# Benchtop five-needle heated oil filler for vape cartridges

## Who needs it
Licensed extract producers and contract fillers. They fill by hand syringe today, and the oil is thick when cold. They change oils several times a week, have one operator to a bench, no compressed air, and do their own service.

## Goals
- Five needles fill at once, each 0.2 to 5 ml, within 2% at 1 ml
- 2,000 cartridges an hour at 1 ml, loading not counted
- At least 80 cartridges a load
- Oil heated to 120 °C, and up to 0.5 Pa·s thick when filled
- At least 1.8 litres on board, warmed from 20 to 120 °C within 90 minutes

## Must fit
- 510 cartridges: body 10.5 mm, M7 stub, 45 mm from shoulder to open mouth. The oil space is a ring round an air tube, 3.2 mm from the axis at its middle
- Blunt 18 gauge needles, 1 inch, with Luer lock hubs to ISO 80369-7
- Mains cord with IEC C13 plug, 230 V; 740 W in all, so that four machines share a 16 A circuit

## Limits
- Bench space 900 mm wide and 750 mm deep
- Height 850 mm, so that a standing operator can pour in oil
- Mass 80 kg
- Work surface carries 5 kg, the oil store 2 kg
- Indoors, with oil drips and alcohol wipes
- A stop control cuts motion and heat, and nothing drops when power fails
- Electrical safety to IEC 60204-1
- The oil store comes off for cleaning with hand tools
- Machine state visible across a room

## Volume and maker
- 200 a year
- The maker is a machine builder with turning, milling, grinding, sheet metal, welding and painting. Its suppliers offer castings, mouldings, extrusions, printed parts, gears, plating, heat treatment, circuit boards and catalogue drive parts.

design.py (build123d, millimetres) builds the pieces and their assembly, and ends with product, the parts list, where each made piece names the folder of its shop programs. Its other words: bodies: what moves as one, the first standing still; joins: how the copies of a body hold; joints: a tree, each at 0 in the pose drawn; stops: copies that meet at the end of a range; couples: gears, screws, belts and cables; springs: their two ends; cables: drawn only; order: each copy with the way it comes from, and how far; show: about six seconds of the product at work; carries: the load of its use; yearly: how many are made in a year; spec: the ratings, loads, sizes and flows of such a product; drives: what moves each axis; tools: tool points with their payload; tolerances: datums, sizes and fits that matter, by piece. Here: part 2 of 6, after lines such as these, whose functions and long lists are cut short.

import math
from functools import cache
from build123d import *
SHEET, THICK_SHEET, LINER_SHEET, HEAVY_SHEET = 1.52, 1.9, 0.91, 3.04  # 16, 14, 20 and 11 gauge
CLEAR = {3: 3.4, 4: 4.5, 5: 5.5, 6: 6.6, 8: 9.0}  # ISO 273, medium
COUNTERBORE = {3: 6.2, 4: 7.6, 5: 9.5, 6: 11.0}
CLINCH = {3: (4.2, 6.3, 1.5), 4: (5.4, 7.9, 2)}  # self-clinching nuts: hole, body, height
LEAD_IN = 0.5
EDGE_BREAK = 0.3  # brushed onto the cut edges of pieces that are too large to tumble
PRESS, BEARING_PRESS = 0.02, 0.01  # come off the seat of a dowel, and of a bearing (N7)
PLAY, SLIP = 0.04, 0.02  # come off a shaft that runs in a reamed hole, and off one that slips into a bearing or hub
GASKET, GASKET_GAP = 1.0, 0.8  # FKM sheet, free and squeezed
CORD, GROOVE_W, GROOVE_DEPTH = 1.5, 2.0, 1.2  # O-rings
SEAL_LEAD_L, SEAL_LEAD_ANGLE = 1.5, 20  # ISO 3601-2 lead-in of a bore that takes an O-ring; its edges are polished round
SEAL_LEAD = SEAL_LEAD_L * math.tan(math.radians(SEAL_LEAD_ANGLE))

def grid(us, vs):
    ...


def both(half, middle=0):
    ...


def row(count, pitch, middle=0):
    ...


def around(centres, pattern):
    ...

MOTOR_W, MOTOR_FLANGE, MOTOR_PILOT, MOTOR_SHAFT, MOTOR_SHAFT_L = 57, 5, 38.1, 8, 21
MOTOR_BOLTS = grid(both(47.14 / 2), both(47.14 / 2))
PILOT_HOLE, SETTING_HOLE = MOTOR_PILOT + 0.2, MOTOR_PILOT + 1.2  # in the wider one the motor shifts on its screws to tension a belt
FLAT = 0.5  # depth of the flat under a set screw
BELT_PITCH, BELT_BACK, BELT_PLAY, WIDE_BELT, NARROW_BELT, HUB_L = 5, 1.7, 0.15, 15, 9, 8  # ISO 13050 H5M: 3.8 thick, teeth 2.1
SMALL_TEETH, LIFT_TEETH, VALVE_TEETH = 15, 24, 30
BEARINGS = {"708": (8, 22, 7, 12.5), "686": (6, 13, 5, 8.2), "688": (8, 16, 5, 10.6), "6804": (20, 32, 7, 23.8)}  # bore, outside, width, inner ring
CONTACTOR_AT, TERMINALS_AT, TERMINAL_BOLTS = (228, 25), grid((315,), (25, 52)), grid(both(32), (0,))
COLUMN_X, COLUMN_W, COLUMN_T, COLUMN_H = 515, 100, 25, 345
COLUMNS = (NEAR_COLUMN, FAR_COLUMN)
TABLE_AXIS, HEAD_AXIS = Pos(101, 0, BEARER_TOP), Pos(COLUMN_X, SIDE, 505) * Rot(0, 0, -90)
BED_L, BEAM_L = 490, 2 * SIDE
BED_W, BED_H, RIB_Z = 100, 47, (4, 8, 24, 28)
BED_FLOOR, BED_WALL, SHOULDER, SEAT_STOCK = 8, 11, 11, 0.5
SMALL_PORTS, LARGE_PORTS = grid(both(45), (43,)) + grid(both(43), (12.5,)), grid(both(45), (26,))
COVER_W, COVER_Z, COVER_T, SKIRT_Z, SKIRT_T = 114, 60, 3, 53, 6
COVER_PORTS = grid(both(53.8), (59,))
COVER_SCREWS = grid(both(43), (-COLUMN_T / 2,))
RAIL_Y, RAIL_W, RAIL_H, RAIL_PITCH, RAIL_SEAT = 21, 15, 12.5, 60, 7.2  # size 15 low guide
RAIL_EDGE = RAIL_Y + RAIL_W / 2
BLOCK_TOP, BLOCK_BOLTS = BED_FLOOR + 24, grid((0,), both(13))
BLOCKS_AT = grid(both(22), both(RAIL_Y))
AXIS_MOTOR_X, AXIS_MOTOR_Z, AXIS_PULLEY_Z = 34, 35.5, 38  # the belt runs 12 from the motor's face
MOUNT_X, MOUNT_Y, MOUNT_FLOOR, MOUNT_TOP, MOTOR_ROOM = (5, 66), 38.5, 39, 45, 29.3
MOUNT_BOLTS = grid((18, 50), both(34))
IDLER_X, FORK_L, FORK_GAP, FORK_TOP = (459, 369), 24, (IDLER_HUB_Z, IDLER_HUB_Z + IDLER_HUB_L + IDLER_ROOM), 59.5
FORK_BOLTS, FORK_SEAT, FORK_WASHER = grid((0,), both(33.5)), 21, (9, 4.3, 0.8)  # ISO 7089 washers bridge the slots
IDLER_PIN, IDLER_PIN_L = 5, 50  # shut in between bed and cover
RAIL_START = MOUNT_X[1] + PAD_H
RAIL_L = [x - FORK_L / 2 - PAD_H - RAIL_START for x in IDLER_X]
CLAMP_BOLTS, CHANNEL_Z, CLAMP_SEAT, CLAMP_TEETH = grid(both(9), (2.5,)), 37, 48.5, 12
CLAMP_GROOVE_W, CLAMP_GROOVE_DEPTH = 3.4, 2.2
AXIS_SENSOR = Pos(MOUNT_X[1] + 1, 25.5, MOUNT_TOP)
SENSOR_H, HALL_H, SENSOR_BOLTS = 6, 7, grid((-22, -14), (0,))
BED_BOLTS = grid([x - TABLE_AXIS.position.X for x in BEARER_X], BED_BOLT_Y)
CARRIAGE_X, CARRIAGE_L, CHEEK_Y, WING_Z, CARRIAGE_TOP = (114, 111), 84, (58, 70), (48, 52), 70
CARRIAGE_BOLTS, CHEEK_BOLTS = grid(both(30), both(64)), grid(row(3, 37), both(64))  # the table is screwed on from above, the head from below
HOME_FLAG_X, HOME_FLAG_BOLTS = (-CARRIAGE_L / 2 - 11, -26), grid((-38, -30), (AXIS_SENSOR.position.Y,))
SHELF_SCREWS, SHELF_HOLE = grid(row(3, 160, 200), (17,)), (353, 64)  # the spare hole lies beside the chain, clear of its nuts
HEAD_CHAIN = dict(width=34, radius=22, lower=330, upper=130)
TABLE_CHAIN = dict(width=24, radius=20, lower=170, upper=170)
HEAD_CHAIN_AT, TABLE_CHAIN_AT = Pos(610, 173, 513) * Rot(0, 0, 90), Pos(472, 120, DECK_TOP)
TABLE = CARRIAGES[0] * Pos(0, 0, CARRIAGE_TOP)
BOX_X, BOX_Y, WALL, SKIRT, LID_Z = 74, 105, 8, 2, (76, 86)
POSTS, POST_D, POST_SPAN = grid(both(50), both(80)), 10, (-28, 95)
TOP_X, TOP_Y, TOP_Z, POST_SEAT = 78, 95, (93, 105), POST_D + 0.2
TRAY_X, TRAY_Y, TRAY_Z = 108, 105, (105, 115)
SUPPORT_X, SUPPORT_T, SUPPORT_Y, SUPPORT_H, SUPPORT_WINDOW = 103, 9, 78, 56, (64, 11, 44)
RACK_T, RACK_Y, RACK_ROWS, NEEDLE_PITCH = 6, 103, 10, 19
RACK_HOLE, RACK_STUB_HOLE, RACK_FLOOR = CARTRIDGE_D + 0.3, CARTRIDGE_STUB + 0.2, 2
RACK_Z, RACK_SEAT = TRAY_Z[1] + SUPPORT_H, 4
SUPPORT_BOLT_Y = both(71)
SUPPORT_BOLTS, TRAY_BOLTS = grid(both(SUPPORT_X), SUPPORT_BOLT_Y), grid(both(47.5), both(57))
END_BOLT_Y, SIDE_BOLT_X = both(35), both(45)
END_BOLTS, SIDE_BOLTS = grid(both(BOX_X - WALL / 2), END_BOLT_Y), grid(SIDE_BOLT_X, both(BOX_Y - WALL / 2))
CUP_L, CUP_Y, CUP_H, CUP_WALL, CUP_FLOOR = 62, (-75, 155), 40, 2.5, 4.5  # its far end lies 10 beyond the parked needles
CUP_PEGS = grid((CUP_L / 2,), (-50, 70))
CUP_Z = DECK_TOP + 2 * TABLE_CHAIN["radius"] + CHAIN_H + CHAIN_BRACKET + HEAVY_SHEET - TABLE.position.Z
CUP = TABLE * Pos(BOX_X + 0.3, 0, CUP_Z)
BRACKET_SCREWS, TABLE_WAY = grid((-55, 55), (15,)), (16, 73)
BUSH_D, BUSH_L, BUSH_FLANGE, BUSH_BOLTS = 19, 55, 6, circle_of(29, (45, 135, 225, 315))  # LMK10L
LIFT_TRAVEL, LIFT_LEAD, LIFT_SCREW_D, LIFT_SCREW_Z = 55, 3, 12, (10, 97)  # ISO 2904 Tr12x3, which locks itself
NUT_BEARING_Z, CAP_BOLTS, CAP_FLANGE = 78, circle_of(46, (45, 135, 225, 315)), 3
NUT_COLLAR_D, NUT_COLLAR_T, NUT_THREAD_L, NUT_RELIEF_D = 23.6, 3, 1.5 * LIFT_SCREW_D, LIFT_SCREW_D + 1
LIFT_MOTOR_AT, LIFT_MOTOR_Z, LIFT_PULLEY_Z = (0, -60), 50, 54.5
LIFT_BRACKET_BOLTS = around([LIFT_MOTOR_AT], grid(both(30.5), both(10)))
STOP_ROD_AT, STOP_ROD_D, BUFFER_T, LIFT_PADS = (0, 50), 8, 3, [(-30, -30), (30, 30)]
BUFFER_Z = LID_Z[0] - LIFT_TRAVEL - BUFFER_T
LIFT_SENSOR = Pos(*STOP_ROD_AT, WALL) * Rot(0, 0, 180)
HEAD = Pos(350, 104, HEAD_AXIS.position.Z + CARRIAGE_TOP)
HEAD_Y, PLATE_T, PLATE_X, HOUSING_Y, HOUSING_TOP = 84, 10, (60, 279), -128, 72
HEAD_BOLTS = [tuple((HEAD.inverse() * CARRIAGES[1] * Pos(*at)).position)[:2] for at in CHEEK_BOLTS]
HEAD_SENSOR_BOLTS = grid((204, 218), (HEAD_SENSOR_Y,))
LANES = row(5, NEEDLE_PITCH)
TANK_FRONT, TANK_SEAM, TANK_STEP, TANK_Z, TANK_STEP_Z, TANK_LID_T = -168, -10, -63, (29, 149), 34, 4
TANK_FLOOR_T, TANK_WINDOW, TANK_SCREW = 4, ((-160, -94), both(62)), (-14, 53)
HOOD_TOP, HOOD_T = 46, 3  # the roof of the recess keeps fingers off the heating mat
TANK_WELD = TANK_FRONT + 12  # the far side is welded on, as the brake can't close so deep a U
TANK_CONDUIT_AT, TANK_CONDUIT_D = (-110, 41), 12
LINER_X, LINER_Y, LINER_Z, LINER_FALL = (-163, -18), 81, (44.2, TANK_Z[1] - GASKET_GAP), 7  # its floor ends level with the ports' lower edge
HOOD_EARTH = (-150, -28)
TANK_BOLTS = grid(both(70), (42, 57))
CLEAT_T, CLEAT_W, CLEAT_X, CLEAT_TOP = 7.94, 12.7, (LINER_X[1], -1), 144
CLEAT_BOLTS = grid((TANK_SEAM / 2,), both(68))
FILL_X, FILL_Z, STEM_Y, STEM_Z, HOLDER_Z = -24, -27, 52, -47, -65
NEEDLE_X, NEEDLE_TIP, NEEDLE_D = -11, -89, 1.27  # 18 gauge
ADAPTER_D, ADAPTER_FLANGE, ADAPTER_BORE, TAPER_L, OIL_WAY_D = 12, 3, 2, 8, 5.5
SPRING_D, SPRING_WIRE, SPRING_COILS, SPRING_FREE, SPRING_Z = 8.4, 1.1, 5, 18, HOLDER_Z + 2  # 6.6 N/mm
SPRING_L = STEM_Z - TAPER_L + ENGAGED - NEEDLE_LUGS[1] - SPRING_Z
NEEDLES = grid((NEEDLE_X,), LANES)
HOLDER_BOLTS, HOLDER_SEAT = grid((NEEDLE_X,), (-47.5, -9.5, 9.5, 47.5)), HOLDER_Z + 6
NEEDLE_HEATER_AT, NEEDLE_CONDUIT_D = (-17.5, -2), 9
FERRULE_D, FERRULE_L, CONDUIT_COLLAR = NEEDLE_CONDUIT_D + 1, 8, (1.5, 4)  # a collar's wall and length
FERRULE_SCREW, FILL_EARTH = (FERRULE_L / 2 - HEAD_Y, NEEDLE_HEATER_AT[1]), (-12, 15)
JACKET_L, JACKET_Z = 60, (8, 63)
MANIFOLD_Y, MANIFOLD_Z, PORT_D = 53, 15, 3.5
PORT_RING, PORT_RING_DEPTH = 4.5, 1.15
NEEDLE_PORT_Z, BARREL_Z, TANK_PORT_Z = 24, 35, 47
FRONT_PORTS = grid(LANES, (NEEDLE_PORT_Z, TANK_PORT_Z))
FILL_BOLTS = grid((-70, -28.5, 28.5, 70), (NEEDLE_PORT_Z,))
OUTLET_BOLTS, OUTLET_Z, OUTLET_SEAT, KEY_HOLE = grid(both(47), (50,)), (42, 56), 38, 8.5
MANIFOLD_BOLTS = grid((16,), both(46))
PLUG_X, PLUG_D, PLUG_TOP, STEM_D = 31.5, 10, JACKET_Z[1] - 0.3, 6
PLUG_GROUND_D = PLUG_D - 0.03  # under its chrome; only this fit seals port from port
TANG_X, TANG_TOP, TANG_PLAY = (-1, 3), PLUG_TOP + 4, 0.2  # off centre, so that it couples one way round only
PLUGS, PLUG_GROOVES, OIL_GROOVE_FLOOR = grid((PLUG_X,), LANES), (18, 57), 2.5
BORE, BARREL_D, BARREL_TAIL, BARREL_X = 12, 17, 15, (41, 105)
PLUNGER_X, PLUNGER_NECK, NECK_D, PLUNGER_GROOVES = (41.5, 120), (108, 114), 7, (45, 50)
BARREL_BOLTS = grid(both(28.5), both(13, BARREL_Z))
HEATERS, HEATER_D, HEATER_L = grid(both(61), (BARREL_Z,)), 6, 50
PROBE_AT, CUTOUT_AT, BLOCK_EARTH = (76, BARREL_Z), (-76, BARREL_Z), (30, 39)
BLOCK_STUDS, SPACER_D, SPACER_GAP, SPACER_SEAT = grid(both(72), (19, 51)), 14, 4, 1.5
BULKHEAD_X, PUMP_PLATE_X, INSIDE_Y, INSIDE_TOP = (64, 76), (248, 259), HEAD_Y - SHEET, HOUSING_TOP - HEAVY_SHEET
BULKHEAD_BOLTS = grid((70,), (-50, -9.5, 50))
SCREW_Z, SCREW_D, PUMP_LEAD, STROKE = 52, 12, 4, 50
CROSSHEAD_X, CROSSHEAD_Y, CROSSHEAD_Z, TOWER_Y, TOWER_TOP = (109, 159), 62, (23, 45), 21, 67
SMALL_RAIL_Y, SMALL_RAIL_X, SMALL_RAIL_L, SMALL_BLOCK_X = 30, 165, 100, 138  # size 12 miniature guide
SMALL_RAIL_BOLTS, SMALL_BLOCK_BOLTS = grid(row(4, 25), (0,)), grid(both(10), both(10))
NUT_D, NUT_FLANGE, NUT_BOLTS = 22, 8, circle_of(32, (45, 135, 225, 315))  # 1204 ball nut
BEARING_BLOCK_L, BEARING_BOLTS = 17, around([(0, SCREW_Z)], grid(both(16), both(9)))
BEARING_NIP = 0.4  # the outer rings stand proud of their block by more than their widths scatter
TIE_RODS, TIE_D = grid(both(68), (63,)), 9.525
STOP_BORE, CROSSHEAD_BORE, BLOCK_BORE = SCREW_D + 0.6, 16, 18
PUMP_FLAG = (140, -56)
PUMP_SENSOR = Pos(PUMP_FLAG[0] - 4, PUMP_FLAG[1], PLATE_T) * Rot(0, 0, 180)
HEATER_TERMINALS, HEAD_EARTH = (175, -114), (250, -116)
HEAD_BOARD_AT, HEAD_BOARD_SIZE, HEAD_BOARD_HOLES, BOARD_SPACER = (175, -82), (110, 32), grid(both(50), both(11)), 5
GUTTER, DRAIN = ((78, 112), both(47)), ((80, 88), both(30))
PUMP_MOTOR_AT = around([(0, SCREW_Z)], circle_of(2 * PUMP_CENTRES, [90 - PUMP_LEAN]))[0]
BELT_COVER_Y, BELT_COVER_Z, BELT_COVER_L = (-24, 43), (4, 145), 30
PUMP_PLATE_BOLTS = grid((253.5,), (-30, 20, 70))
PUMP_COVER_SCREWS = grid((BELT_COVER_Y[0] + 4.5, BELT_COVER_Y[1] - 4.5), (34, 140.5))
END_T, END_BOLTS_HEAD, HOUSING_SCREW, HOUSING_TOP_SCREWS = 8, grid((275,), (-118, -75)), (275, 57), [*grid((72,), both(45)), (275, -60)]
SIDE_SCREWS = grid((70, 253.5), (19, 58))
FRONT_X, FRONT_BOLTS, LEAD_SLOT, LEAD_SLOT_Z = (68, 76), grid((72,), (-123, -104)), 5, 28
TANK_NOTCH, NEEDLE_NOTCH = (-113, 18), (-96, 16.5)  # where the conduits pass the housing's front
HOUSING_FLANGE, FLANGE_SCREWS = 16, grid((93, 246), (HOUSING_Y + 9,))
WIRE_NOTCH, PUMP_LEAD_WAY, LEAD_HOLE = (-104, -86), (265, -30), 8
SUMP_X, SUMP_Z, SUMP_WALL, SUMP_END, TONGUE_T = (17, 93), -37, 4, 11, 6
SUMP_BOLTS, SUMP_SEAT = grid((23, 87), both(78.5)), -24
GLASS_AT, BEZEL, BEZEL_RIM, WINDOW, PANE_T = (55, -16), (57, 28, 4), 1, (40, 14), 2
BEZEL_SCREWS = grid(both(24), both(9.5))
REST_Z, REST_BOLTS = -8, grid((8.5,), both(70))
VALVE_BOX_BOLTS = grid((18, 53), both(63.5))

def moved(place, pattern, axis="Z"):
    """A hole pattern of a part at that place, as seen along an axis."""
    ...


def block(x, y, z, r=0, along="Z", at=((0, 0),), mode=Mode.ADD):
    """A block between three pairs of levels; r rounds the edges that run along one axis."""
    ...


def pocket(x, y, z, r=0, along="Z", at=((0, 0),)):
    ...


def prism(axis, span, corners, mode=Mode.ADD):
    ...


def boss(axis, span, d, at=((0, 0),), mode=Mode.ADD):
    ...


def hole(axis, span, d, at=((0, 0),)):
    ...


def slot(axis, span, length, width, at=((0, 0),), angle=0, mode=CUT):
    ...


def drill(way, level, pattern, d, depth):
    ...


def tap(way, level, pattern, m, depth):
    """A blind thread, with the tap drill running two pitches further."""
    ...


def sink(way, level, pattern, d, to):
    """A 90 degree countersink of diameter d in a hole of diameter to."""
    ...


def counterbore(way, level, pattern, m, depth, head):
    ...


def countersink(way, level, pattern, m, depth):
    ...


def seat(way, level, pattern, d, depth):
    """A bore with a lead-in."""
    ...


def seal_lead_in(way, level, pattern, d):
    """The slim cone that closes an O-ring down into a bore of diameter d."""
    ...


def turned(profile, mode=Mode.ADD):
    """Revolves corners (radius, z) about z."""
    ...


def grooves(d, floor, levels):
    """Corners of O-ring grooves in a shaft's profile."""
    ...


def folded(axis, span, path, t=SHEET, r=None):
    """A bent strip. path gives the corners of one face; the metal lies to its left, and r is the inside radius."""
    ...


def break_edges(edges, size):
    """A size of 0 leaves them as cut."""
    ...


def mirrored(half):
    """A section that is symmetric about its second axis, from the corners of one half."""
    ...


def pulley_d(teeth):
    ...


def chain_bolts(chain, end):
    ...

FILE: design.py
# ================================================================ axis unit, used for table and head
BED_SECTION = mirrored([(BED_W / 2, 0), *[corner for z in RIB_Z for corner in ((BED_W / 2, z - 0.7), (BED_W / 2 - 0.6, z), (BED_W / 2, z + 0.7))],
                        (BED_W / 2, BED_H), (BED_W / 2 - BED_WALL, BED_H), (BED_W / 2 - BED_WALL, SHOULDER),
                        (RAIL_EDGE - SEAT_STOCK, SHOULDER), (RAIL_EDGE - SEAT_STOCK, BED_FLOOR + SEAT_STOCK)])
COVER_TOP = COVER_Z + COVER_T
COVER_SECTION = mirrored([(COVER_W / 2 - SKIRT_T, COVER_Z), (COVER_W / 2 - SKIRT_T, SKIRT_Z + EDGE_BREAK), (COVER_W / 2 - SKIRT_T + EDGE_BREAK, SKIRT_Z),
                          (COVER_W / 2 - EDGE_BREAK, SKIRT_Z), (COVER_W / 2, SKIRT_Z + EDGE_BREAK), (COVER_W / 2, COVER_TOP - 0.8),
                          (COVER_W / 2 - 0.8, COVER_TOP), (35, COVER_TOP), (34.5, COVER_TOP - 0.5), (12.5, COVER_TOP - 0.5), (12, COVER_TOP)])


def rail_holes(length):
    return row(int((length - 20) // RAIL_PITCH) + 1, RAIL_PITCH, length / 2)


def rail_bolts(length):
    return around([(RAIL_START, 0)], grid(rail_holes(length), both(RAIL_Y)))


def bed(length, rail, idler):
    prism("X", (0, length), BED_SECTION)
    pocket((0, length), (-RAIL_EDGE - 0.3, RAIL_EDGE), (BED_FLOOR, SHOULDER))  # one rail lies against its shoulder, the other is set parallel to it
    pocket((-10, AXIS_MOTOR_X + MOTOR_ROOM), both(MOTOR_ROOM), (0, SHOULDER), 4.5)
    hole("Z", (0, SHOULDER), 4, rail_bolts(rail) + MOUNT_BOLTS + around([(idler, 0)], FORK_BOLTS))
    for way, level in (("-X", 0), ("+X", length)):
        tap(way, level, LARGE_PORTS, 5, 12)


def make_table_bed():
    with BuildPart() as profile:
        bed(BED_L, RAIL_L[0], IDLER_X[0])
        hole("Z", (0, BED_FLOOR), CLEAR[5], BED_BOLTS)
    return profile.part


def make_beam():
    with BuildPart() as profile:
        bed(BEAM_L, RAIL_L[1], IDLER_X[1])
        for way, level in (("-X", 0), ("+X", BEAM_L)):
            tap(way, level, SMALL_PORTS, 4, 12)
        tap("+Y", BED_W / 2, SHELF_SCREWS, 4, 7.6)
    return profile.part


def make_bed_cover():
    with BuildPart() as cover:
        prism("X", (0, BED_L), COVER_SECTION)
        for way, level in (("-X", 0), ("+X", BED_L)):
            tap(way, level, COVER_PORTS, 3, 8)
    return cover.part


def make_beam_cover(edge_break=EDGE_BREAK):
    with BuildPart() as cover:
        prism("X", (-COLUMN_T, BEAM_L + COLUMN_T), COVER_SECTION)
        hole("Z", (COVER_Z, COVER_TOP), CLEAR[4], [at for column in COLUMNS for at in moved(HEAD_AXIS.inverse() * column, COVER_SCREWS)])
        break_edges(cover.faces().filter_by(Axis.X).edges(), edge_break)
    return cover.part


def make_end_cap():
    with BuildPart() as cap:
        prism("X", (0, THICK_SHEET), mirrored([(BED_W / 2, 19), (BED_W / 2, SKIRT_Z), (COVER_W / 2, SKIRT_Z), (COVER_W / 2, COVER_TOP)]))
        hole("X", (0, THICK_SHEET), CLEAR[5], LARGE_PORTS)
        hole("X", (0, THICK_SHEET), CLEAR[3], COVER_PORTS)
    return cap.part


def make_motor_mount():
    """Bridges the notch in the bed; the motor hangs between its legs"""
    motor = [(AXIS_MOTOR_X, 0)]
    with BuildPart() as mount:
        prism("X", MOUNT_X, mirrored([(MOTOR_ROOM, AXIS_MOTOR_Z), (MOTOR_ROOM, SHOULDER), (MOUNT_Y, SHOULDER), (MOUNT_Y, MOUNT_TOP), (20, MOUNT_TOP), (20, MOUNT_FLOOR)]))
        seat("-Z", AXIS_MOTOR_Z, motor, PILOT_HOLE, MOUNT_FLOOR - AXIS_MOTOR_Z)
        hole("Z", (AXIS_MOTOR_Z, MOUNT_TOP), 4, around(motor, MOTOR_BOLTS))
        hole("Z", (SHOULDER, MOUNT_TOP), CLEAR[4], MOUNT_BOLTS)
        tap("+Z", MOUNT_TOP, moved(AXIS_SENSOR, SENSOR_BOLTS), 3, 7)
    return mount.part


def make_idler_fork():
    """Slides in its slots to tension the belt"""
    with BuildPart() as fork:
        prism("X", both(FORK_L / 2), mirrored([(MOUNT_Y, SHOULDER), (MOUNT_Y, MOUNT_TOP), (24, MOUNT_TOP), (24, FORK_TOP)]))
        pocket(both(FORK_L / 2), both(18), FORK_GAP, 3.5, "X")
        seat("+Z", FORK_TOP, [(0, 0)], IDLER_PIN - PRESS, FORK_TOP - SHOULDER)
        drill("-Z", SHOULDER, [(0, 0)], IDLER_PIN + 0.5, 17)  # relief, so that only the cheeks grip the pin
        pocket(both(7), both(10), (FORK_SEAT, MOUNT_TOP), 4.2, at=grid((0,), both(MOUNT_Y)))
        slot("Z", (SHOULDER, FORK_SEAT), 9, 5.2, FORK_BOLTS)
    return fork.part


def make_carriage():
    """Its wings reach round the cover."""
    inner, outer = CHEEK_Y
    with BuildPart() as carriage:
        prism("X", both(CARRIAGE_L / 2), mirrored([(38, BLOCK_TOP), (38, WING_Z[0]), (outer, WING_Z[0]), (outer, CARRIAGE_TOP), (inner, CARRIAGE_TOP), (inner, WING_Z[1])]))
        pocket(both(CARRIAGE_L / 2), (-16, pulley_d(SMALL_TEETH) / 2 + BELT_BACK + BELT_PLAY), (CHANNEL_Z, WING_Z[1]))  # its wall backs the belt
        hole("Z", (BLOCK_TOP, WING_Z[1]), CLEAR[4], around(BLOCKS_AT, BLOCK_BOLTS))
        hole("Z", (BLOCK_TOP, CHANNEL_Z), 4, CLAMP_BOLTS)
        tap("+Z", CARRIAGE_TOP, CARRIAGE_BOLTS, 5, 14)
        hole("Z", (WING_Z[0], CARRIAGE_TOP), CLEAR[5], CHEEK_BOLTS)
        tap("+Z", WING_Z[1], HOME_FLAG_BOLTS, 3, 8)
    return carriage.part


def make_home_flag():
    """Reaches 1 above the face of the table's home sensor"""
    with BuildPart() as flag:
        block(HOME_FLAG_X, both(4.5, AXIS_SENSOR.position.Y), (0, SHEET), 1)
        hole("Z", (0, SHEET), CLEAR[3], HOME_FLAG_BOLTS)
    return flag.part


def make_belt_clamp():
    """Its grooves take six teeth of each end of the belt"""
    face, top, half = pulley_d(SMALL_TEETH) / 2, CHANNEL_Z + 19, CLAMP_TEETH * BELT_PITCH / 2 + 0.8
    with BuildPart() as clamp:
        block(both(half), (-4, face), (CHANNEL_Z, top))
        pocket(both(15), (-4, face), (0, CHANNEL_Z + 2.5), 2.5, "Y", grid(both(half), (0,)))  # clears the screws of the guide blocks
        pocket(both(CLAMP_GROOVE_W / 2), (face - CLAMP_GROOVE_DEPTH, face), (CHANNEL_Z, top), at=grid(row(CLAMP_TEETH, BELT_PITCH), (0,)))
        counterbore("+Z", top, CLAMP_BOLTS, 4, top - CHANNEL_Z, top - CLAMP_SEAT)
    return clamp.part


# ================================================================ table
def make_table_floor():
    with BuildPart() as floor:
        block(both(BOX_X), both(BOX_Y - WALL), (0, WALL))
        hole("Z", (0, WALL), POST_D + 2, POSTS)
        hole("Z", (0, WALL), CLEAR[3], END_BOLTS)
        countersink("+Z", WALL, CARRIAGE_BOLTS, 5, WALL)
        hole("Z", (0, WALL), 3, moved(LIFT_SENSOR, SENSOR_BOLTS))
        pocket(both(6.5), both(14), (0, WALL), 4.5, at=[TABLE_WAY])  # the leads come up through it
    return floor.part


def end_wall():
    block(both(WALL / 2), both(BOX_Y - WALL), (WALL, LID_Z[0]))
    tap("+Z", LID_Z[0], grid((0,), END_BOLT_Y), 3, 8)
    tap("-Z", WALL, grid((0,), END_BOLT_Y), 3, 10)


def make_front_wall():
    with BuildPart() as wall:
        end_wall()
    return wall.part


def make_rear_wall():
    with BuildPart() as wall:
        end_wall()
        hole("X", both(WALL / 2), 4, BRACKET_SCREWS)
    return wall.part


def make_side_wall():
    with BuildPart() as wall:
        block(both(BOX_X), both(WALL / 2), (-SKIRT, LID_Z[0]))
        tap("+Z", LID_Z[0], grid(SIDE_BOLT_X, (0,)), 3, 8)
    return wall.part


def make_table_lid():
    low, top = LID_Z
    with BuildPart() as lid:
        block(both(BOX_X), both(BOX_Y), LID_Z)
        hole("Z", LID_Z, POST_D + 2, POSTS)
        hole("Z", LID_Z, 4, around(POSTS, BUSH_BOLTS))
        hole("Z", LID_Z, 28)
        seat("+Z", top, [(0, 0)], BEARINGS["6804"][1], top - NUT_BEARING_Z)
        hole("Z", LID_Z, 3, CAP_BOLTS)
        hole("Z", LID_Z, STOP_ROD_D + 1, [STOP_ROD_AT])
        counterbore("+Z", top, END_BOLTS + SIDE_BOLTS, 3, top - low, 4)
        hole("Z", LID_Z, CLEAR[5], LIFT_BRACKET_BOLTS)  # oversize, to tension the belt
    return lid.part


def bearing_cap_profile():
    outside, roof = BEARINGS["6804"][1] / 2, NUT_BEARING_Z + 2 * BEARINGS["6804"][2] - LID_Z[1]
    return [(outside + LEAD_IN, 0), (27, 0), (27, CAP_FLANGE), (19, CAP_FLANGE), (19, roof + 2), (14, roof + 2), (14, roof), (outside, roof), (outside, LEAD_IN)]


def make_bearing_cap():
    with BuildPart() as cap:
        turned(bearing_cap_profile())
        hole("Z", (0, CAP_FLANGE), CLEAR[3], CAP_BOLTS)
    return cap.part


def make_lift_nut():
    """Threaded Tr12x3 from the collar's end and relieved below; its journal carries two bearings and the pulley"""
    r, bore, relief, collar = (d / 2 for d in (BEARINGS["6804"][0], LIFT_SCREW_D, NUT_RELIEF_D, NUT_COLLAR_D))
    foot, head = LIFT_PULLEY_Z, NUT_BEARING_Z + 2 * BEARINGS["6804"][2]
    top = head + NUT_COLLAR_T
    with BuildPart() as nut:
        turned([(relief, foot), (r - LEAD_IN, foot), (r, foot + LEAD_IN), (r, head), (collar, head), (collar, top), (bore, top), (bore, top - NUT_THREAD_L), (relief, top - NUT_THREAD_L)])
        pocket((r - FLAT, r), both(r), (foot, foot + HUB_L))
    return nut.part


def make_nut_spacer():
    with BuildPart() as spacer:
        span = (0, NUT_BEARING_Z - LIFT_PULLEY_Z - pulley_l(NARROW_BELT))
        boss("Z", span, NUT_COLLAR_D)
        hole("Z", span, BEARINGS["6804"][0] + 0.1)
    return spacer.part


def make_lift_bracket():
    """Hangs the lift motor under the lid; the belt runs between its cheeks"""
    top, floor = LID_Z[0] - LIFT_MOTOR_Z, 6
    with BuildPart() as bracket:
        prism("Y", both(MOTOR_W / 2), mirrored([(34.5, 0), (34.5, top), (26.5, top), (26.5, floor)]))
        seat("-Z", 0, [(0, 0)], PILOT_HOLE, floor)
        hole("Z", (0, floor), 4, MOTOR_BOLTS)
        tap("+Z", top, moved(Pos(*LIFT_MOTOR_AT).inverse(), LIFT_BRACKET_BOLTS), 4, 12)
    return bracket.part


def lift_post_profile():
    r, length = POST_D / 2 - 0.015, POST_SPAN[1] - POST_SPAN[0]  # g6 once plated
    return [(0, 0), (r - LEAD_IN, 0), (r, LEAD_IN), (r, length - LEAD_IN), (r - LEAD_IN, length), (0, length)]


def make_lift_post():
    with BuildPart() as post:
        turned(lift_post_profile())
        tap("+Z", POST_SPAN[1] - POST_SPAN[0], [(0, 0)], 5, 12)
    return post.part


def make_stop_rod():
    """Its head ends the lift's travel and trips the home sensor"""
    r, length = STOP_ROD_D / 2, TOP_Z[0] - BUFFER_Z
    with BuildPart() as rod:
        turned([(0, -3), (7, -3), (7, 0), (r, 0), (r, length - LEAD_IN), (r - LEAD_IN, length), (0, length)])
        tap("+Z", length, [(0, 0)], 5, 10)
    return rod.part


def make_top_plate():
    low, top = TOP_Z
    with BuildPart() as plate:
        block(both(TOP_X), both(TOP_Y), TOP_Z, 16)
        pocket(both(33), both(25), TOP_Z, 20, at=grid((0,), both(TOP_Y)))
        pocket(both(16), both(48), TOP_Z, 12, at=grid(both(TOP_X), (0,)))
        hole("Z", (low, LIFT_SCREW_Z[1]), 42)  # clears the bearing cap
        slot("Z", (low, LIFT_SCREW_Z[1] + 2), 18, 9.1)  # takes the flats of the lift screw
        seat("-Z", low, POSTS, POST_SEAT, POST_SPAN[1] - low)
        countersink("+Z", top, [*POSTS, STOP_ROD_AT, (0, 0)], 5, top - low)
        hole("Z", TOP_Z, 4, TRAY_BOLTS)
    return plate.part


def make_tray():
    low, top = TRAY_Z
    with BuildPart() as tray:
        block(both(TRAY_X), both(TRAY_Y), TRAY_Z, 3)
        countersink("+Z", top, TRAY_BOLTS, 4, top - low)
        countersink("-Z", low, SUPPORT_BOLTS, 3, top - low)
    return tray.part


def make_rack_support():
    half, sill, lintel = SUPPORT_WINDOW
    with BuildPart() as support:
        block(both(SUPPORT_T / 2), both(SUPPORT_Y), (0, SUPPORT_H))
        pocket(both(SUPPORT_T / 2), both(half), (sill, lintel), 4.5, "X")
        for way, level in (("-Z", 0), ("+Z", SUPPORT_H)):
            tap(way, level, grid((0,), SUPPORT_BOLT_Y), 3, 8)
    return support.part


def make_cartridge_rack():
    """Each cartridge stands on the step of its hole, with its stub through the floor."""
    nests = grid(row(RACK_ROWS, NEEDLE_PITCH), row(RACK_ROWS, NEEDLE_PITCH))
    with BuildPart() as rack:
        block(both(TRAY_X + 1), both(RACK_Y), (0, RACK_T), 3)
        hole("Z", (0, RACK_T), RACK_STUB_HOLE, nests)
        hole("Z", (RACK_FLOOR, RACK_T), RACK_HOLE, nests)
        hole("Z", (0, RACK_T), CLEAR[3], SUPPORT_BOLTS)
        hole("Z", (RACK_SEAT, RACK_T), COUNTERBORE[4], SUPPORT_BOLTS)  # flat seats for nylon washers, as acetal creeps under a cone
    return rack.part


def make_cup_bracket():
    rear, under = BOX_X + CUP_L + 2 * HEAVY_SHEET + 0.5, CUP_Z - HEAVY_SHEET
    with BuildPart() as bracket:
        block((BOX_X + 10, rear - 10), CUP_Y, (under, CUP_Z))
        folded("Y", (CUP_Y[0], 70), [(BOX_X + 14, CUP_Z), (BOX_X, CUP_Z), (BOX_X, WALL)], HEAVY_SHEET)
        folded("Y", (20, CUP_Y[1]), [(rear - 14, under), (rear, under), (rear, CUP_Z + 11)], HEAVY_SHEET)
        hole("X", both(5, BOX_X), CLEAR[4], BRACKET_SCREWS)
        hole("Z", (under, CUP_Z), 3, moved(TABLE.inverse() * TABLE_CHAIN_AT, chain_bolts(TABLE_CHAIN, "upper")) + moved(TABLE.inverse() * CUP, CUP_PEGS))
    return bracket.part


def make_drip_cup():
    with BuildPart() as cup:
        block((0, CUP_L), CUP_Y, (0, CUP_H), 1)
        pocket((CUP_WALL, CUP_L - CUP_WALL), (CUP_Y[0] + CUP_WALL, CUP_Y[1] - CUP_WALL), (CUP_FLOOR, CUP_H), 6)
        slot("Z", (0, 3.3), 9, 6, CUP_PEGS)  # drops over two screw heads on the bracket
        pocket(both(7), both(13), (0, 1), 6, at=moved(CUP.inverse() * TABLE_CHAIN_AT, [(8 - TABLE_CHAIN["upper"], 0)]))  # clears the chain's screws
    return cup.part


# ================================================================ head frame and pump drive
def make_head_plate():
    (front, rear), through = PLATE_X, (0, PLATE_T)
    with BuildPart() as plate:
        block((SUMP_X[0], rear), (HOUSING_Y, HEAD_Y), through)
        pocket((0, front), (HOUSING_Y - 10, -HEAD_Y), through, 4.5)
        pocket((0, front + 1), both(HEAD_Y + 50), (TONGUE_T, PLATE_T))  # the tongue closes the sump, clear of the hot block
        pocket((PUMP_PLATE_X[1], rear + 10), (BELT_COVER_Y[0] - 3.5, HEAD_Y + 10), through, 3.5)
        pocket((rear - 44, rear + 10), WIRE_NOTCH, through, 6)
        pocket(*GUTTER, (PLATE_T - 2, PLATE_T), 6)
        pocket(*DRAIN, through, 3.5)
        hole("Z", through, 5, HEAD_BOLTS)
        countersink("-Z", 0, BULKHEAD_BOLTS, 5, PLATE_T)
        countersink("-Z", 0, PUMP_PLATE_BOLTS, 4, PLATE_T)
        hole("Z", through, CLEAR[3], END_BOLTS_HEAD + FRONT_BOLTS)
        hole("Z", through, 4, [*SUMP_BOLTS, HEAD_EARTH])
        hole("Z", through, 3, around(grid((SMALL_RAIL_X,), both(SMALL_RAIL_Y)), SMALL_RAIL_BOLTS) + moved(PUMP_SENSOR, SENSOR_BOLTS) + HEAD_SENSOR_BOLTS
             + around([HEAD_BOARD_AT], HEAD_BOARD_HOLES) + around([HEATER_TERMINALS], TERMINAL_BOLTS) + moved(HEAD.inverse() * HEAD_CHAIN_AT, chain_bolts(HEAD_CHAIN, "upper")))
    return plate.part

def make_bulkhead():
    """Carries the hot block on insulating spacers, and the floating bearing"""
    front, rear = BULKHEAD_X
    with BuildPart() as wall:
        block(BULKHEAD_X, both(INSIDE_Y), (PLATE_T, INSIDE_TOP))
        hole("X", BULKHEAD_X, BARREL_TAIL + 1, grid(LANES, (BARREL_Z,)))
        sink("-X", front, grid(LANES, (BARREL_Z,)), BARREL_TAIL + 2.6, BARREL_TAIL + 1)
        hole("X", BULKHEAD_X, KEY_HOLE, OUTLET_BOLTS)  # the tank is unscrewed through these
        pocket(BULKHEAD_X, both(19), both(6), 5, "X", grid(both(74), (BARREL_Z,)))  # heater and sensor leads
        hole("X", BULKHEAD_X, CLEAR[5], BLOCK_STUDS)
        drill("-X", front, BLOCK_STUDS, SPACER_D, SPACER_SEAT)
        countersink("-X", front, TIE_RODS, 4, rear - front)
        hole("X", BULKHEAD_X, 10.5, [(0, SCREW_Z)])
        seat("+X", rear, [(0, SCREW_Z)], BEARINGS["686"][1] - BEARING_PRESS, BEARINGS["686"][2])
        tap("-Z", PLATE_T, BULKHEAD_BOLTS, 5, 11.5)
        tap("+Z", INSIDE_TOP, HOUSING_TOP_SCREWS[:2], 3, 8)
        tap("+Y", INSIDE_Y, SIDE_SCREWS[:2], 3, 4.5)
    return wall.part


def make_pump_plate():
    front, rear = PUMP_PLATE_X
    with BuildPart() as plate:
        block(PUMP_PLATE_X, (-75, INSIDE_Y), (PLATE_T, BELT_COVER_Z[1]))
        pocket(PUMP_PLATE_X, (BELT_COVER_Y[1], HEAD_Y + 10), (HOUSING_TOP, BELT_COVER_Z[1] + 10), 3.5, "X")
        pocket(PUMP_PLATE_X, (-HEAD_Y, BELT_COVER_Y[0]), (INSIDE_TOP, BELT_COVER_Z[1] + 10), 3.5, "X")
        seat("-X", front, [PUMP_MOTOR_AT], SETTING_HOLE, rear - front)
        hole("X", PUMP_PLATE_X, 4, around([PUMP_MOTOR_AT], MOTOR_BOLTS))
        hole("X", PUMP_PLATE_X, 18, [(0, SCREW_Z)])
        countersink("+X", rear, BEARING_BOLTS, 4, rear - front)
        countersink("+X", rear, TIE_RODS, 4, rear - front)
        hole("X", PUMP_PLATE_X, 3, PUMP_COVER_SCREWS)
        tap("-Z", PLATE_T, PUMP_PLATE_BOLTS, 4, 12)
        tap("+Y", INSIDE_Y, SIDE_SCREWS[2:], 3, 4.5)
    return plate.part


def make_tie_rod():
    length = PUMP_PLATE_X[0] - BULKHEAD_X[1]
    with BuildPart() as rod:
        boss("Z", (0, length), TIE_D)
        tap("-Z", 0, [(0, 0)], 4, 11)
        tap("+Z", length, [(0, 0)], 4, 11)
    return rod.part


def make_bearing_block():
    """Fixed end of the ball screw; its screws clamp the outer rings against the pump plate"""
    span = (-BEARING_BLOCK_L, -BEARING_NIP)
    with BuildPart() as housing:
        block(span, both(TOWER_Y), both(15, SCREW_Z))
        hole("X", span, BLOCK_BORE, [(0, SCREW_Z)])
        seat("+X", span[1], [(0, SCREW_Z)], BEARINGS["708"][1], 2 * BEARINGS["708"][2] - BEARING_NIP)
        hole("X", span, 4, BEARING_BOLTS)
    return housing.part


def make_crosshead():
    """Drops over the heads of the five plungers, which float in its T-slots"""
    (front, rear), (low, top) = CROSSHEAD_X, CROSSHEAD_Z
    with BuildPart() as head:
        prism("X", CROSSHEAD_X, mirrored([(CROSSHEAD_Y, low), (CROSSHEAD_Y, top), (TOWER_Y, top), (TOWER_Y, TOWER_TOP)]))
        pocket((PLUNGER_NECK[1] - 0.15, PLUNGER_X[1]), both(48), (low, BARREL_Z + 6.5), 2.5)
        pocket((front, PLUNGER_NECK[1]), both(NECK_D / 2 + 0.3), (low, BARREL_Z + 6.5), at=grid((0,), LANES))
        hole("X", CROSSHEAD_X, CROSSHEAD_BORE, [(0, SCREW_Z)])
        seat("+X", rear, [(0, SCREW_Z)], NUT_D + 0.2, 28)
        tap("+X", rear, around([(0, SCREW_Z)], NUT_BOLTS), 4, 10)
        counterbore("+Z", top, grid(both(10, SMALL_BLOCK_X), both(SMALL_RAIL_Y + 10)), 3, top - low, top - low - 13)
        pocket(both(15, SMALL_BLOCK_X), both(7), (top, TOWER_TOP), 3.5, at=grid((0,), both(TOWER_Y + 2)))
        counterbore("+Z", top, grid(both(10, SMALL_BLOCK_X), both(SMALL_RAIL_Y - 10)), 3, top - low, top - low - 13)
        tap("-Z", low, [PUMP_FLAG], 5, 12)
    return head.part


def make_pump_stop(d, length, socket, spigot):
    """A tube round the ball screw that takes the drive's whole thrust on its axis"""
    bore, neck = STOP_BORE / 2, socket / 2 - 0.05
    with BuildPart() as stop:
        turned([(bore, -length), (d / 2, -length), (d / 2, 0), (neck, 0), (neck, spigot - LEAD_IN), (neck - LEAD_IN, spigot), (bore, spigot)])
    return stop.part


def make_pump_cover():
    with BuildPart() as cover:
        block((0, BELT_COVER_L), BELT_COVER_Y, BELT_COVER_Z, 2, "X")
        pocket((0, BELT_COVER_L - 3), (BELT_COVER_Y[0] + 8, BELT_COVER_Y[1] - 8), (BELT_COVER_Z[0] + 5, BELT_COVER_Z[1] - 5), 10, "X")
        counterbore("+X", BELT_COVER_L, PUMP_COVER_SCREWS, 3, BELT_COVER_L, 3)
    return cover.part


def make_head_housing():
    """The near side; its flange carries the lid."""
    (front, rear), bend = PLATE_X, INSIDE_TOP - 2 * SHEET
    with BuildPart() as housing:
        prism("Y", (HOUSING_Y, HOUSING_Y + SHEET), [(front, PLATE_T), (rear, PLATE_T), (rear, bend), (FRONT_X[0], bend), (front, bend - 10)])  # its corner clears the valve motor
        folded("X", (FRONT_X[1] + 0.5, rear - END_T - 0.5), [(HOUSING_Y + HOUSING_FLANGE, INSIDE_TOP), (HOUSING_Y, INSIDE_TOP), (HOUSING_Y, PLATE_T)])
        hole("Y", both(5, HOUSING_Y), CLEAR[3], [HOUSING_SCREW])
        hole("Z", (bend, INSIDE_TOP), CLINCH[3][0], FLANGE_SCREWS)
    return housing.part


def make_housing_lid():
    """Slides off toward the near column, under the pump motor."""
    span = (INSIDE_TOP, HOUSING_TOP)
    with BuildPart() as lid:
        block((FRONT_X[0], PLATE_X[1]), (HOUSING_Y, HEAD_Y), span)
        pocket((PUMP_PLATE_X[0] - 0.5, PLATE_X[1]), (BELT_COVER_Y[0] - 3.5, HEAD_Y), span)
        hole("Z", span, CLEAR[3], HOUSING_TOP_SCREWS + FLANGE_SCREWS)
        hole("Z", span, LEAD_HOLE, [PUMP_LEAD_WAY])  # open to the edge, so that the lead stays behind
    return lid.part


def make_housing_front():
    """Shuts the wiring in. Its notches drop over the conduits, in front of their collars, and over two leads"""
    with BuildPart() as front:
        block(FRONT_X, (HOUSING_Y + SHEET, -INSIDE_Y - 0.3), (PLATE_T, INSIDE_TOP))
        for (y, z), d in ((TANK_NOTCH, TANK_CONDUIT_D), (NEEDLE_NOTCH, NEEDLE_CONDUIT_D)):
            for width, top in ((d, z), (LEAD_SLOT, LEAD_SLOT_Z)):
                slot("X", FRONT_X, 2 * top + width, width, [(y, 0)], 90)
        tap("-Z", PLATE_T, FRONT_BOLTS, 3, 8)
    return front.part


def make_housing_side():
    """Closes the far side of the pump"""
    span = (INSIDE_Y, HEAD_Y)
    with BuildPart() as side:
        block((BULKHEAD_X[0], PUMP_PLATE_X[1]), span, (PLATE_T + 0.3, INSIDE_TOP - 0.3), 1, "Y")
        slot("Y", span, 28, 8, [(BULKHEAD_X[0], BLOCK_EARTH[1])])
        hole("Y", span, CLEAR[3], SIDE_SCREWS)
    return side.part


def make_housing_end():
    near = HOUSING_Y + SHEET
    with BuildPart() as end:
        block((PLATE_X[1] - END_T, PLATE_X[1]), (near, BELT_COVER_Y[0] - 0.5), (PLATE_T, INSIDE_TOP))
        tap("-Z", PLATE_T, END_BOLTS_HEAD, 3, 8)
        tap("-Y", near, [HOUSING_SCREW], 3, 8)
        tap("+Z", INSIDE_TOP, HOUSING_TOP_SCREWS[2:], 3, 8)
    return end.part


def make_sump():
    """Catches what creeps past the plungers, and comes off downward to be emptied."""
    with BuildPart() as sump:
        block(SUMP_X, both(HEAD_Y), (SUMP_Z, 0))
        pocket((SUMP_X[0] + SUMP_WALL, SUMP_X[1] - SUMP_WALL), both(HEAD_Y - SUMP_END), (SUMP_Z + SUMP_WALL, 0), 10)
        slot("Y", (-HEAD_Y, SUMP_END - HEAD_Y), *WINDOW, [GLASS_AT])
        tap("-Y", -HEAD_Y, around([GLASS_AT], BEZEL_SCREWS), 3, 7)
        counterbore("-Z", SUMP_Z, SUMP_BOLTS, 4, -SUMP_Z, SUMP_SEAT - SUMP_Z)
    return sump.part


def make_bezel():
    length, width, thick = BEZEL
    with BuildPart() as bezel:
        block(both(length / 2), both(width / 2), (0, thick), 3)
        slot("Z", (thick, thick + BEZEL_RIM), WINDOW[0] + 7, WINDOW[1] + 7, mode=Mode.ADD)
        slot("Z", (0, thick + BEZEL_RIM), *WINDOW)
        slot("Z", (0, PANE_T + GASKET_GAP), WINDOW[0] + 7.4, WINDOW[1] + 7.4)
        countersink("+Z", thick, BEZEL_SCREWS, 3, thick)
    return bezel.part


def make_sight_pane():
    with BuildPart() as pane:
        slot("Z", (0, PANE_T), WINDOW[0] + 7, WINDOW[1] + 7, mode=Mode.ADD)
    return pane.part


def make_pane_gasket():
    with BuildPart() as gasket:
        slot("Z", both(GASKET / 2), WINDOW[0] + 7, WINDOW[1] + 7, mode=Mode.ADD)
        slot("Z", both(GASKET / 2), *WINDOW)
    return gasket.part


def make_heat_shield():
    with BuildPart() as shield:
        block((0.5, SUMP_X[0] - 0.5), both(HEAD_Y), (REST_Z, JACKET_Z[0]))
        counterbore("-Z", REST_Z, REST_BOLTS, 4, JACKET_Z[0] - REST_Z, 6)
    return shield.part


# ================================================================ hot block
def make_jacket():
    """Holds the manifold and spreads the heat of two cartridges."""
    low, top = JACKET_Z
    with BuildPart() as jacket:
        prism("X", (0, JACKET_L), mirrored([(HEAD_Y, low), (HEAD_Y, top), (MANIFOLD_Y + 0.1, top), (MANIFOLD_Y + 0.1, MANIFOLD_Z)]))
        countersink("-Z", low, MANIFOLD_BOLTS, 4, MANIFOLD_Z - low)
        tap("-Z", low, REST_BOLTS, 4, 8)
        tap("+Z", top, VALVE_BOX_BOLTS, 4, 12.5)
        tap("-X", 0, [FILL_BOLTS[0], FILL_BOLTS[-1], *TANK_BOLTS], 4, 10)
        tap("+X", JACKET_L, BLOCK_STUDS, 5, 11)
        drill("+X", JACKET_L, BLOCK_STUDS, SPACER_D, SPACER_SEAT)
        tap("+Y", HEAD_Y, [BLOCK_EARTH], 4, 9)
        drill("+X", JACKET_L, HEATERS, HEATER_D + 0.1, HEATER_L)
        drill("+X", JACKET_L, [PROBE_AT, CUTOUT_AT], 4.1, 20)
    return jacket.part


def make_manifold():
    """Each plug bore has a port to its barrel behind, and ports to tank and needle in front"""
    top = JACKET_Z[1]
    with BuildPart() as manifold:
        block((0, JACKET_L), both(MANIFOLD_Y), (MANIFOLD_Z, top))
        hole("Z", (MANIFOLD_Z, top), PLUG_D, PLUGS)
        seal_lead_in("+Z", top, PLUGS, PLUG_D)
        seal_lead_in("-Z", MANIFOLD_Z, PLUGS, PLUG_D)
        drill("+X", JACKET_L, grid(LANES, (BARREL_Z,)), BARREL_D + 0.2, JACKET_L - BARREL_X[0] + GASKET_GAP)
        hole("X", (PLUG_X, JACKET_L), PORT_D, grid(LANES, (BARREL_Z,)))
        hole("X", (0, PLUG_X), PORT_D, FRONT_PORTS)
        drill("-X", 0, FRONT_PORTS, PORT_RING + 2 * CORD, PORT_RING_DEPTH)  # O-rings, shut in metal to metal
        tap("-X", 0, FILL_BOLTS[1:3], 4, 10)
        counterbore("+X", JACKET_L, OUTLET_BOLTS, 4, JACKET_L, JACKET_L - OUTLET_SEAT)
        tap("+X", JACKET_L, BARREL_BOLTS, 3, 8)
        tap("-Z", MANIFOLD_Z, MANIFOLD_BOLTS, 4, 11)
    return manifold.part


def make_valve_plug(d=PLUG_GROUND_D):
    """The groove that rises faces the tank port; after a quarter turn either way, one that falls faces the needle port"""
    with BuildPart() as plug:
        turned([(0, MANIFOLD_Z), (d / 2 - LEAD_IN, MANIFOLD_Z), (d / 2, MANIFOLD_Z + LEAD_IN), *grooves(d, PLUG_D - 2 * GROOVE_DEPTH, PLUG_GROOVES),
                (d / 2, TANG_TOP - LEAD_IN), (d / 2 - LEAD_IN, TANG_TOP), (0, TANG_TOP)])
        for axis in "XY":
            hole(axis, both(PLUG_D), 3.2, [(0, BARREL_Z)])
        slot("X", (-PLUG_D, -OIL_GROOVE_FLOOR), TANK_PORT_Z - BARREL_Z + PORT_D, PORT_D, [(0, (TANK_PORT_Z + BARREL_Z) / 2)], 90)
        for span in ((OIL_GROOVE_FLOOR, PLUG_D), (-PLUG_D, -OIL_GROOVE_FLOOR)):
            slot("Y", span, BARREL_Z - NEEDLE_PORT_Z + PORT_D, PORT_D, [(0, (NEEDLE_PORT_Z + BARREL_Z) / 2)], 90)
        for span in ((-PLUG_D, TANG_X[0]), (TANG_X[1], PLUG_D)):
            pocket(span, both(PLUG_D), (PLUG_TOP, TANG_TOP))
    return plug.part


def make_barrel():
    """One lane of the pump, 5.6 ml a stroke; the plunger's rings pass either end unharmed"""
    nose, mouth = BARREL_X
    with BuildPart() as barrel:
        turned([(BORE / 2, nose + SEAL_LEAD_L), (BORE / 2 + SEAL_LEAD, nose), (BARREL_D / 2 - 0.3, nose), (BARREL_D / 2, nose + 0.3), (BARREL_D / 2, JACKET_L), (BARREL_TAIL / 2, JACKET_L),
                (BARREL_TAIL / 2, mouth), (BORE / 2 + SEAL_LEAD, mouth), (BORE / 2, mouth - SEAL_LEAD_L)])
    return barrel.part


def plunger_profile(r=BORE / 2 - PLAY):
    (tip, end), (low, high) = PLUNGER_X, PLUNGER_NECK
    return [(0, tip), (r - LEAD_IN, tip), (r, tip + LEAD_IN), *grooves(2 * r, BORE - 2 * GROOVE_DEPTH, PLUNGER_GROOVES),
            (r, low), (NECK_D / 2, low), (NECK_D / 2, high), (r, high), (r, end - LEAD_IN), (r - LEAD_IN, end), (0, end)]


def make_plunger():
    """Ground and hard chromed, so that it can't gall in its honed barrel. Two O-rings seal it; its neck hangs in the crosshead"""
    with BuildPart() as plunger:
        turned(plunger_profile())
    return plunger.part


def make_barrel_clamp():
    with BuildPart() as clamp:
        block((0, HEAVY_SHEET), both(MANIFOLD_Y), both(19, BARREL_Z), 3, "X")
        hole("X", (0, HEAVY_SHEET), BARREL_TAIL + 0.3, grid(LANES, (BARREL_Z,)))
        pocket((0, HEAVY_SHEET), both(10.5), both(8.5), 3, "X", grid(both(MANIFOLD_Y), (BARREL_Z + 19,)))  # leaves the outlet screws free
        countersink("+X", HEAVY_SHEET, BARREL_BOLTS, 3, HEAVY_SHEET)
    return clamp.part


def flat_ring(outside, inside, thick):
    boss("Z", both(thick / 2), outside)
    hole("Z", both(thick / 2), inside)


def make_barrel_gasket():
    with BuildPart() as gasket:
        flat_ring(BARREL_D, round(BORE + 2 * SEAL_LEAD), GASKET)
    return gasket.part


def make_needle_gasket():
    with BuildPart() as gasket:
        flat_ring(ADAPTER_D, OIL_WAY_D, GASKET)
    return gasket.part


def make_filling_block():
    with BuildPart() as body:
        prism("X", (FILL_X, 0), mirrored([(STEM_Y, STEM_Z), (STEM_Y, FILL_Z), (HEAD_Y, FILL_Z), (HEAD_Y, TANK_STEP_Z)]))
        drill("+X", 0, grid(LANES, (NEEDLE_PORT_Z,)), PORT_D, -NEEDLE_X)
        drill("-Z", STEM_Z, NEEDLES, PORT_D, NEEDLE_PORT_Z - STEM_Z + 2)
        drill("-Z", STEM_Z, NEEDLES, OIL_WAY_D, 40)  # the oil ways are stepped
        drill("-Z", STEM_Z, NEEDLES, ADAPTER_D + 0.2, ADAPTER_FLANGE + GASKET_GAP)
        counterbore("-X", FILL_X, FILL_BOLTS, 4, -FILL_X, 7)
        tap("-Z", STEM_Z, HOLDER_BOLTS, 3, 9)
        drill("-Y", -HEAD_Y, [NEEDLE_HEATER_AT], HEATER_D + 0.1, HEATER_L + FERRULE_L)
        drill("-Y", -HEAD_Y, [NEEDLE_HEATER_AT], FERRULE_D + 0.1, FERRULE_L)
        drill("+X", 0, [FERRULE_SCREW], 4, -NEEDLE_HEATER_AT[0])  # a set screw locks the conduit's ferrule
        tap("+Y", HEAD_Y, [FILL_EARTH], 4, 9)
    return body.part


def make_needle_holder():
    """Clamps the adapters in the filling block. In each bore a spring holds a needle on its taper with 36 N, and lets it lift at 24 bar if it is blocked"""
    with BuildPart() as holder:
        block((FILL_X, 0), both(STEM_Y), (HOLDER_Z, STEM_Z))
        hole("Z", (HOLDER_Z, STEM_Z), 3.5, NEEDLES)
        hole("Z", (SPRING_Z, STEM_Z), SPRING_D + 0.4, NEEDLES)
        counterbore("-Z", HOLDER_Z, HOLDER_BOLTS, 3, STEM_Z - HOLDER_Z, HOLDER_SEAT - HOLDER_Z)
    return holder.part


def luer(z):
    """Radius of the ISO 80369-7 6% taper, z above its tip."""
    return (4 + 0.06 * z) / 2


def make_needle_adapter():
    """Male Luer taper on a sealing flange"""
    bore, flange, top = ADAPTER_BORE / 2, ADAPTER_D / 2, TAPER_L + ADAPTER_FLANGE
    with BuildPart() as adapter:
        turned([(bore, 0), (luer(0), 0), (luer(TAPER_L), TAPER_L), (flange, TAPER_L), (flange, top), (bore, top)])
    return adapter.part


def make_needle_spring():
    return make_sleeve(SPRING_D, SPRING_D - 2 * SPRING_WIRE, SPRING_L)


def make_thermal_spacer():
    """Sits in a seat at each end, and so places the hot block; the play allows for its growth when hot"""
    with BuildPart() as spacer:
        flat_ring(SPACER_D - 0.2, CLEAR[5], SPACER_GAP + 2 * SPACER_SEAT)
        chamfer(spacer.edges().filter_by(GeomType.CIRCLE).group_by(SortBy.RADIUS)[-1], LEAD_IN)
    return spacer.part


# ================================================================ tank
TANK_INNER = HEAD_Y - THICK_SHEET
LINER_FLOOR = Pos(LINER_X[1], 0, LINER_Z[0]) * Rot(0, LINER_FALL, 0)


def make_tank_back():
    front = LINER_X[1]
    with BuildPart() as back:
        block((TANK_SEAM, 0), both(HEAD_Y), (TANK_STEP_Z, TANK_Z[1] + TANK_LID_T))
        block((front, TANK_SEAM), both(TANK_INNER), (TANK_STEP_Z, LINER_Z[1] - 1))
        pocket((front, 0), both(MANIFOLD_Y + 2), (0, OUTLET_Z[1] + 2), 4.5, "X")
        pocket((front, 0), both(CLEAT_W / 2 + 4), (CLEAT_TOP - 12, CLEAT_TOP), 3.5, "X", [(y, 0) for _, y in CLEAT_BOLTS])
        hole("Z", (CLEAT_TOP, TANK_Z[1] + TANK_LID_T), CLEAR[4], CLEAT_BOLTS)
        countersink("-X", front, TANK_BOLTS, 4, -front)
        for way, level in (("-Y", -TANK_INNER), ("+Y", TANK_INNER)):
            tap(way, level, [TANK_SCREW], 3, 5)
    return back.part


def make_tank_housing():
    with BuildPart() as housing:
        folded("Z", TANK_Z, [(TANK_WELD, HEAD_Y), (TANK_FRONT, HEAD_Y), (TANK_FRONT, -HEAD_Y), (TANK_SEAM, -HEAD_Y)], THICK_SHEET)
        pocket((TANK_STEP, 0), both(HEAD_Y), (0, TANK_STEP_Z))
        hole("Y", both(HEAD_Y), CLEAR[3], [TANK_SCREW])
        hole("Y", (-HEAD_Y, 0), TANK_CONDUIT_D + 0.1, [TANK_CONDUIT_AT])
    return housing.part


def make_tank_side():
    span = (TANK_INNER, HEAD_Y)
    with BuildPart() as side:
        block((TANK_WELD, TANK_SEAM), span, TANK_Z)
        pocket((TANK_STEP, 0), span, (0, TANK_STEP_Z))
        hole("Y", span, CLEAR[3], [TANK_SCREW])
    return side.part


def floor_top(front, rear):
    """The stepped top of the tank's floor, from rear to front."""
    low, high = TANK_Z[0] + TANK_FLOOR_T, TANK_STEP_Z + TANK_FLOOR_T
    return [(rear, high), (TANK_STEP - 8, high), (TANK_STEP - 8, low), (front, low)]


def make_tank_floor():
    front, rear = TANK_FRONT + THICK_SHEET, LINER_X[1]
    with BuildPart() as floor:
        prism("Y", both(TANK_INNER), [(front, TANK_Z[0]), (TANK_STEP, TANK_Z[0]), (TANK_STEP, TANK_STEP_Z), (rear, TANK_STEP_Z), *floor_top(front, rear)])
        fillet(floor.edges().filter_by(Axis.Z).group_by(Axis.X)[0], THICK_SHEET)
        block(*[(low - HOOD_T, high + HOOD_T) for low, high in TANK_WINDOW], (TANK_Z[0], HOOD_TOP), 6 + HOOD_T)
        pocket(*TANK_WINDOW, (TANK_Z[0], HOOD_TOP - HOOD_T), 6)
        hole("Z", (HOOD_TOP - HOOD_T, HOOD_TOP), CLEAR[4], [HOOD_EARTH])
    return floor.part


def under_liner(x):
    return LINER_Z[0] + (LINER_X[1] - x) * math.tan(math.radians(LINER_FALL))


def make_tank_liner():
    """Front and falling floor of the 2.1 litre vessel"""
    front, end = LINER_X[0], LINER_X[1] - LINER_SHEET * (1 + math.sin(math.radians(LINER_FALL)))
    with BuildPart() as liner:
        folded("Y", both(LINER_Y - LINER_SHEET), [(front, LINER_Z[1]), (front, under_liner(front)), (end, under_liner(end))], LINER_SHEET)
    return liner.part
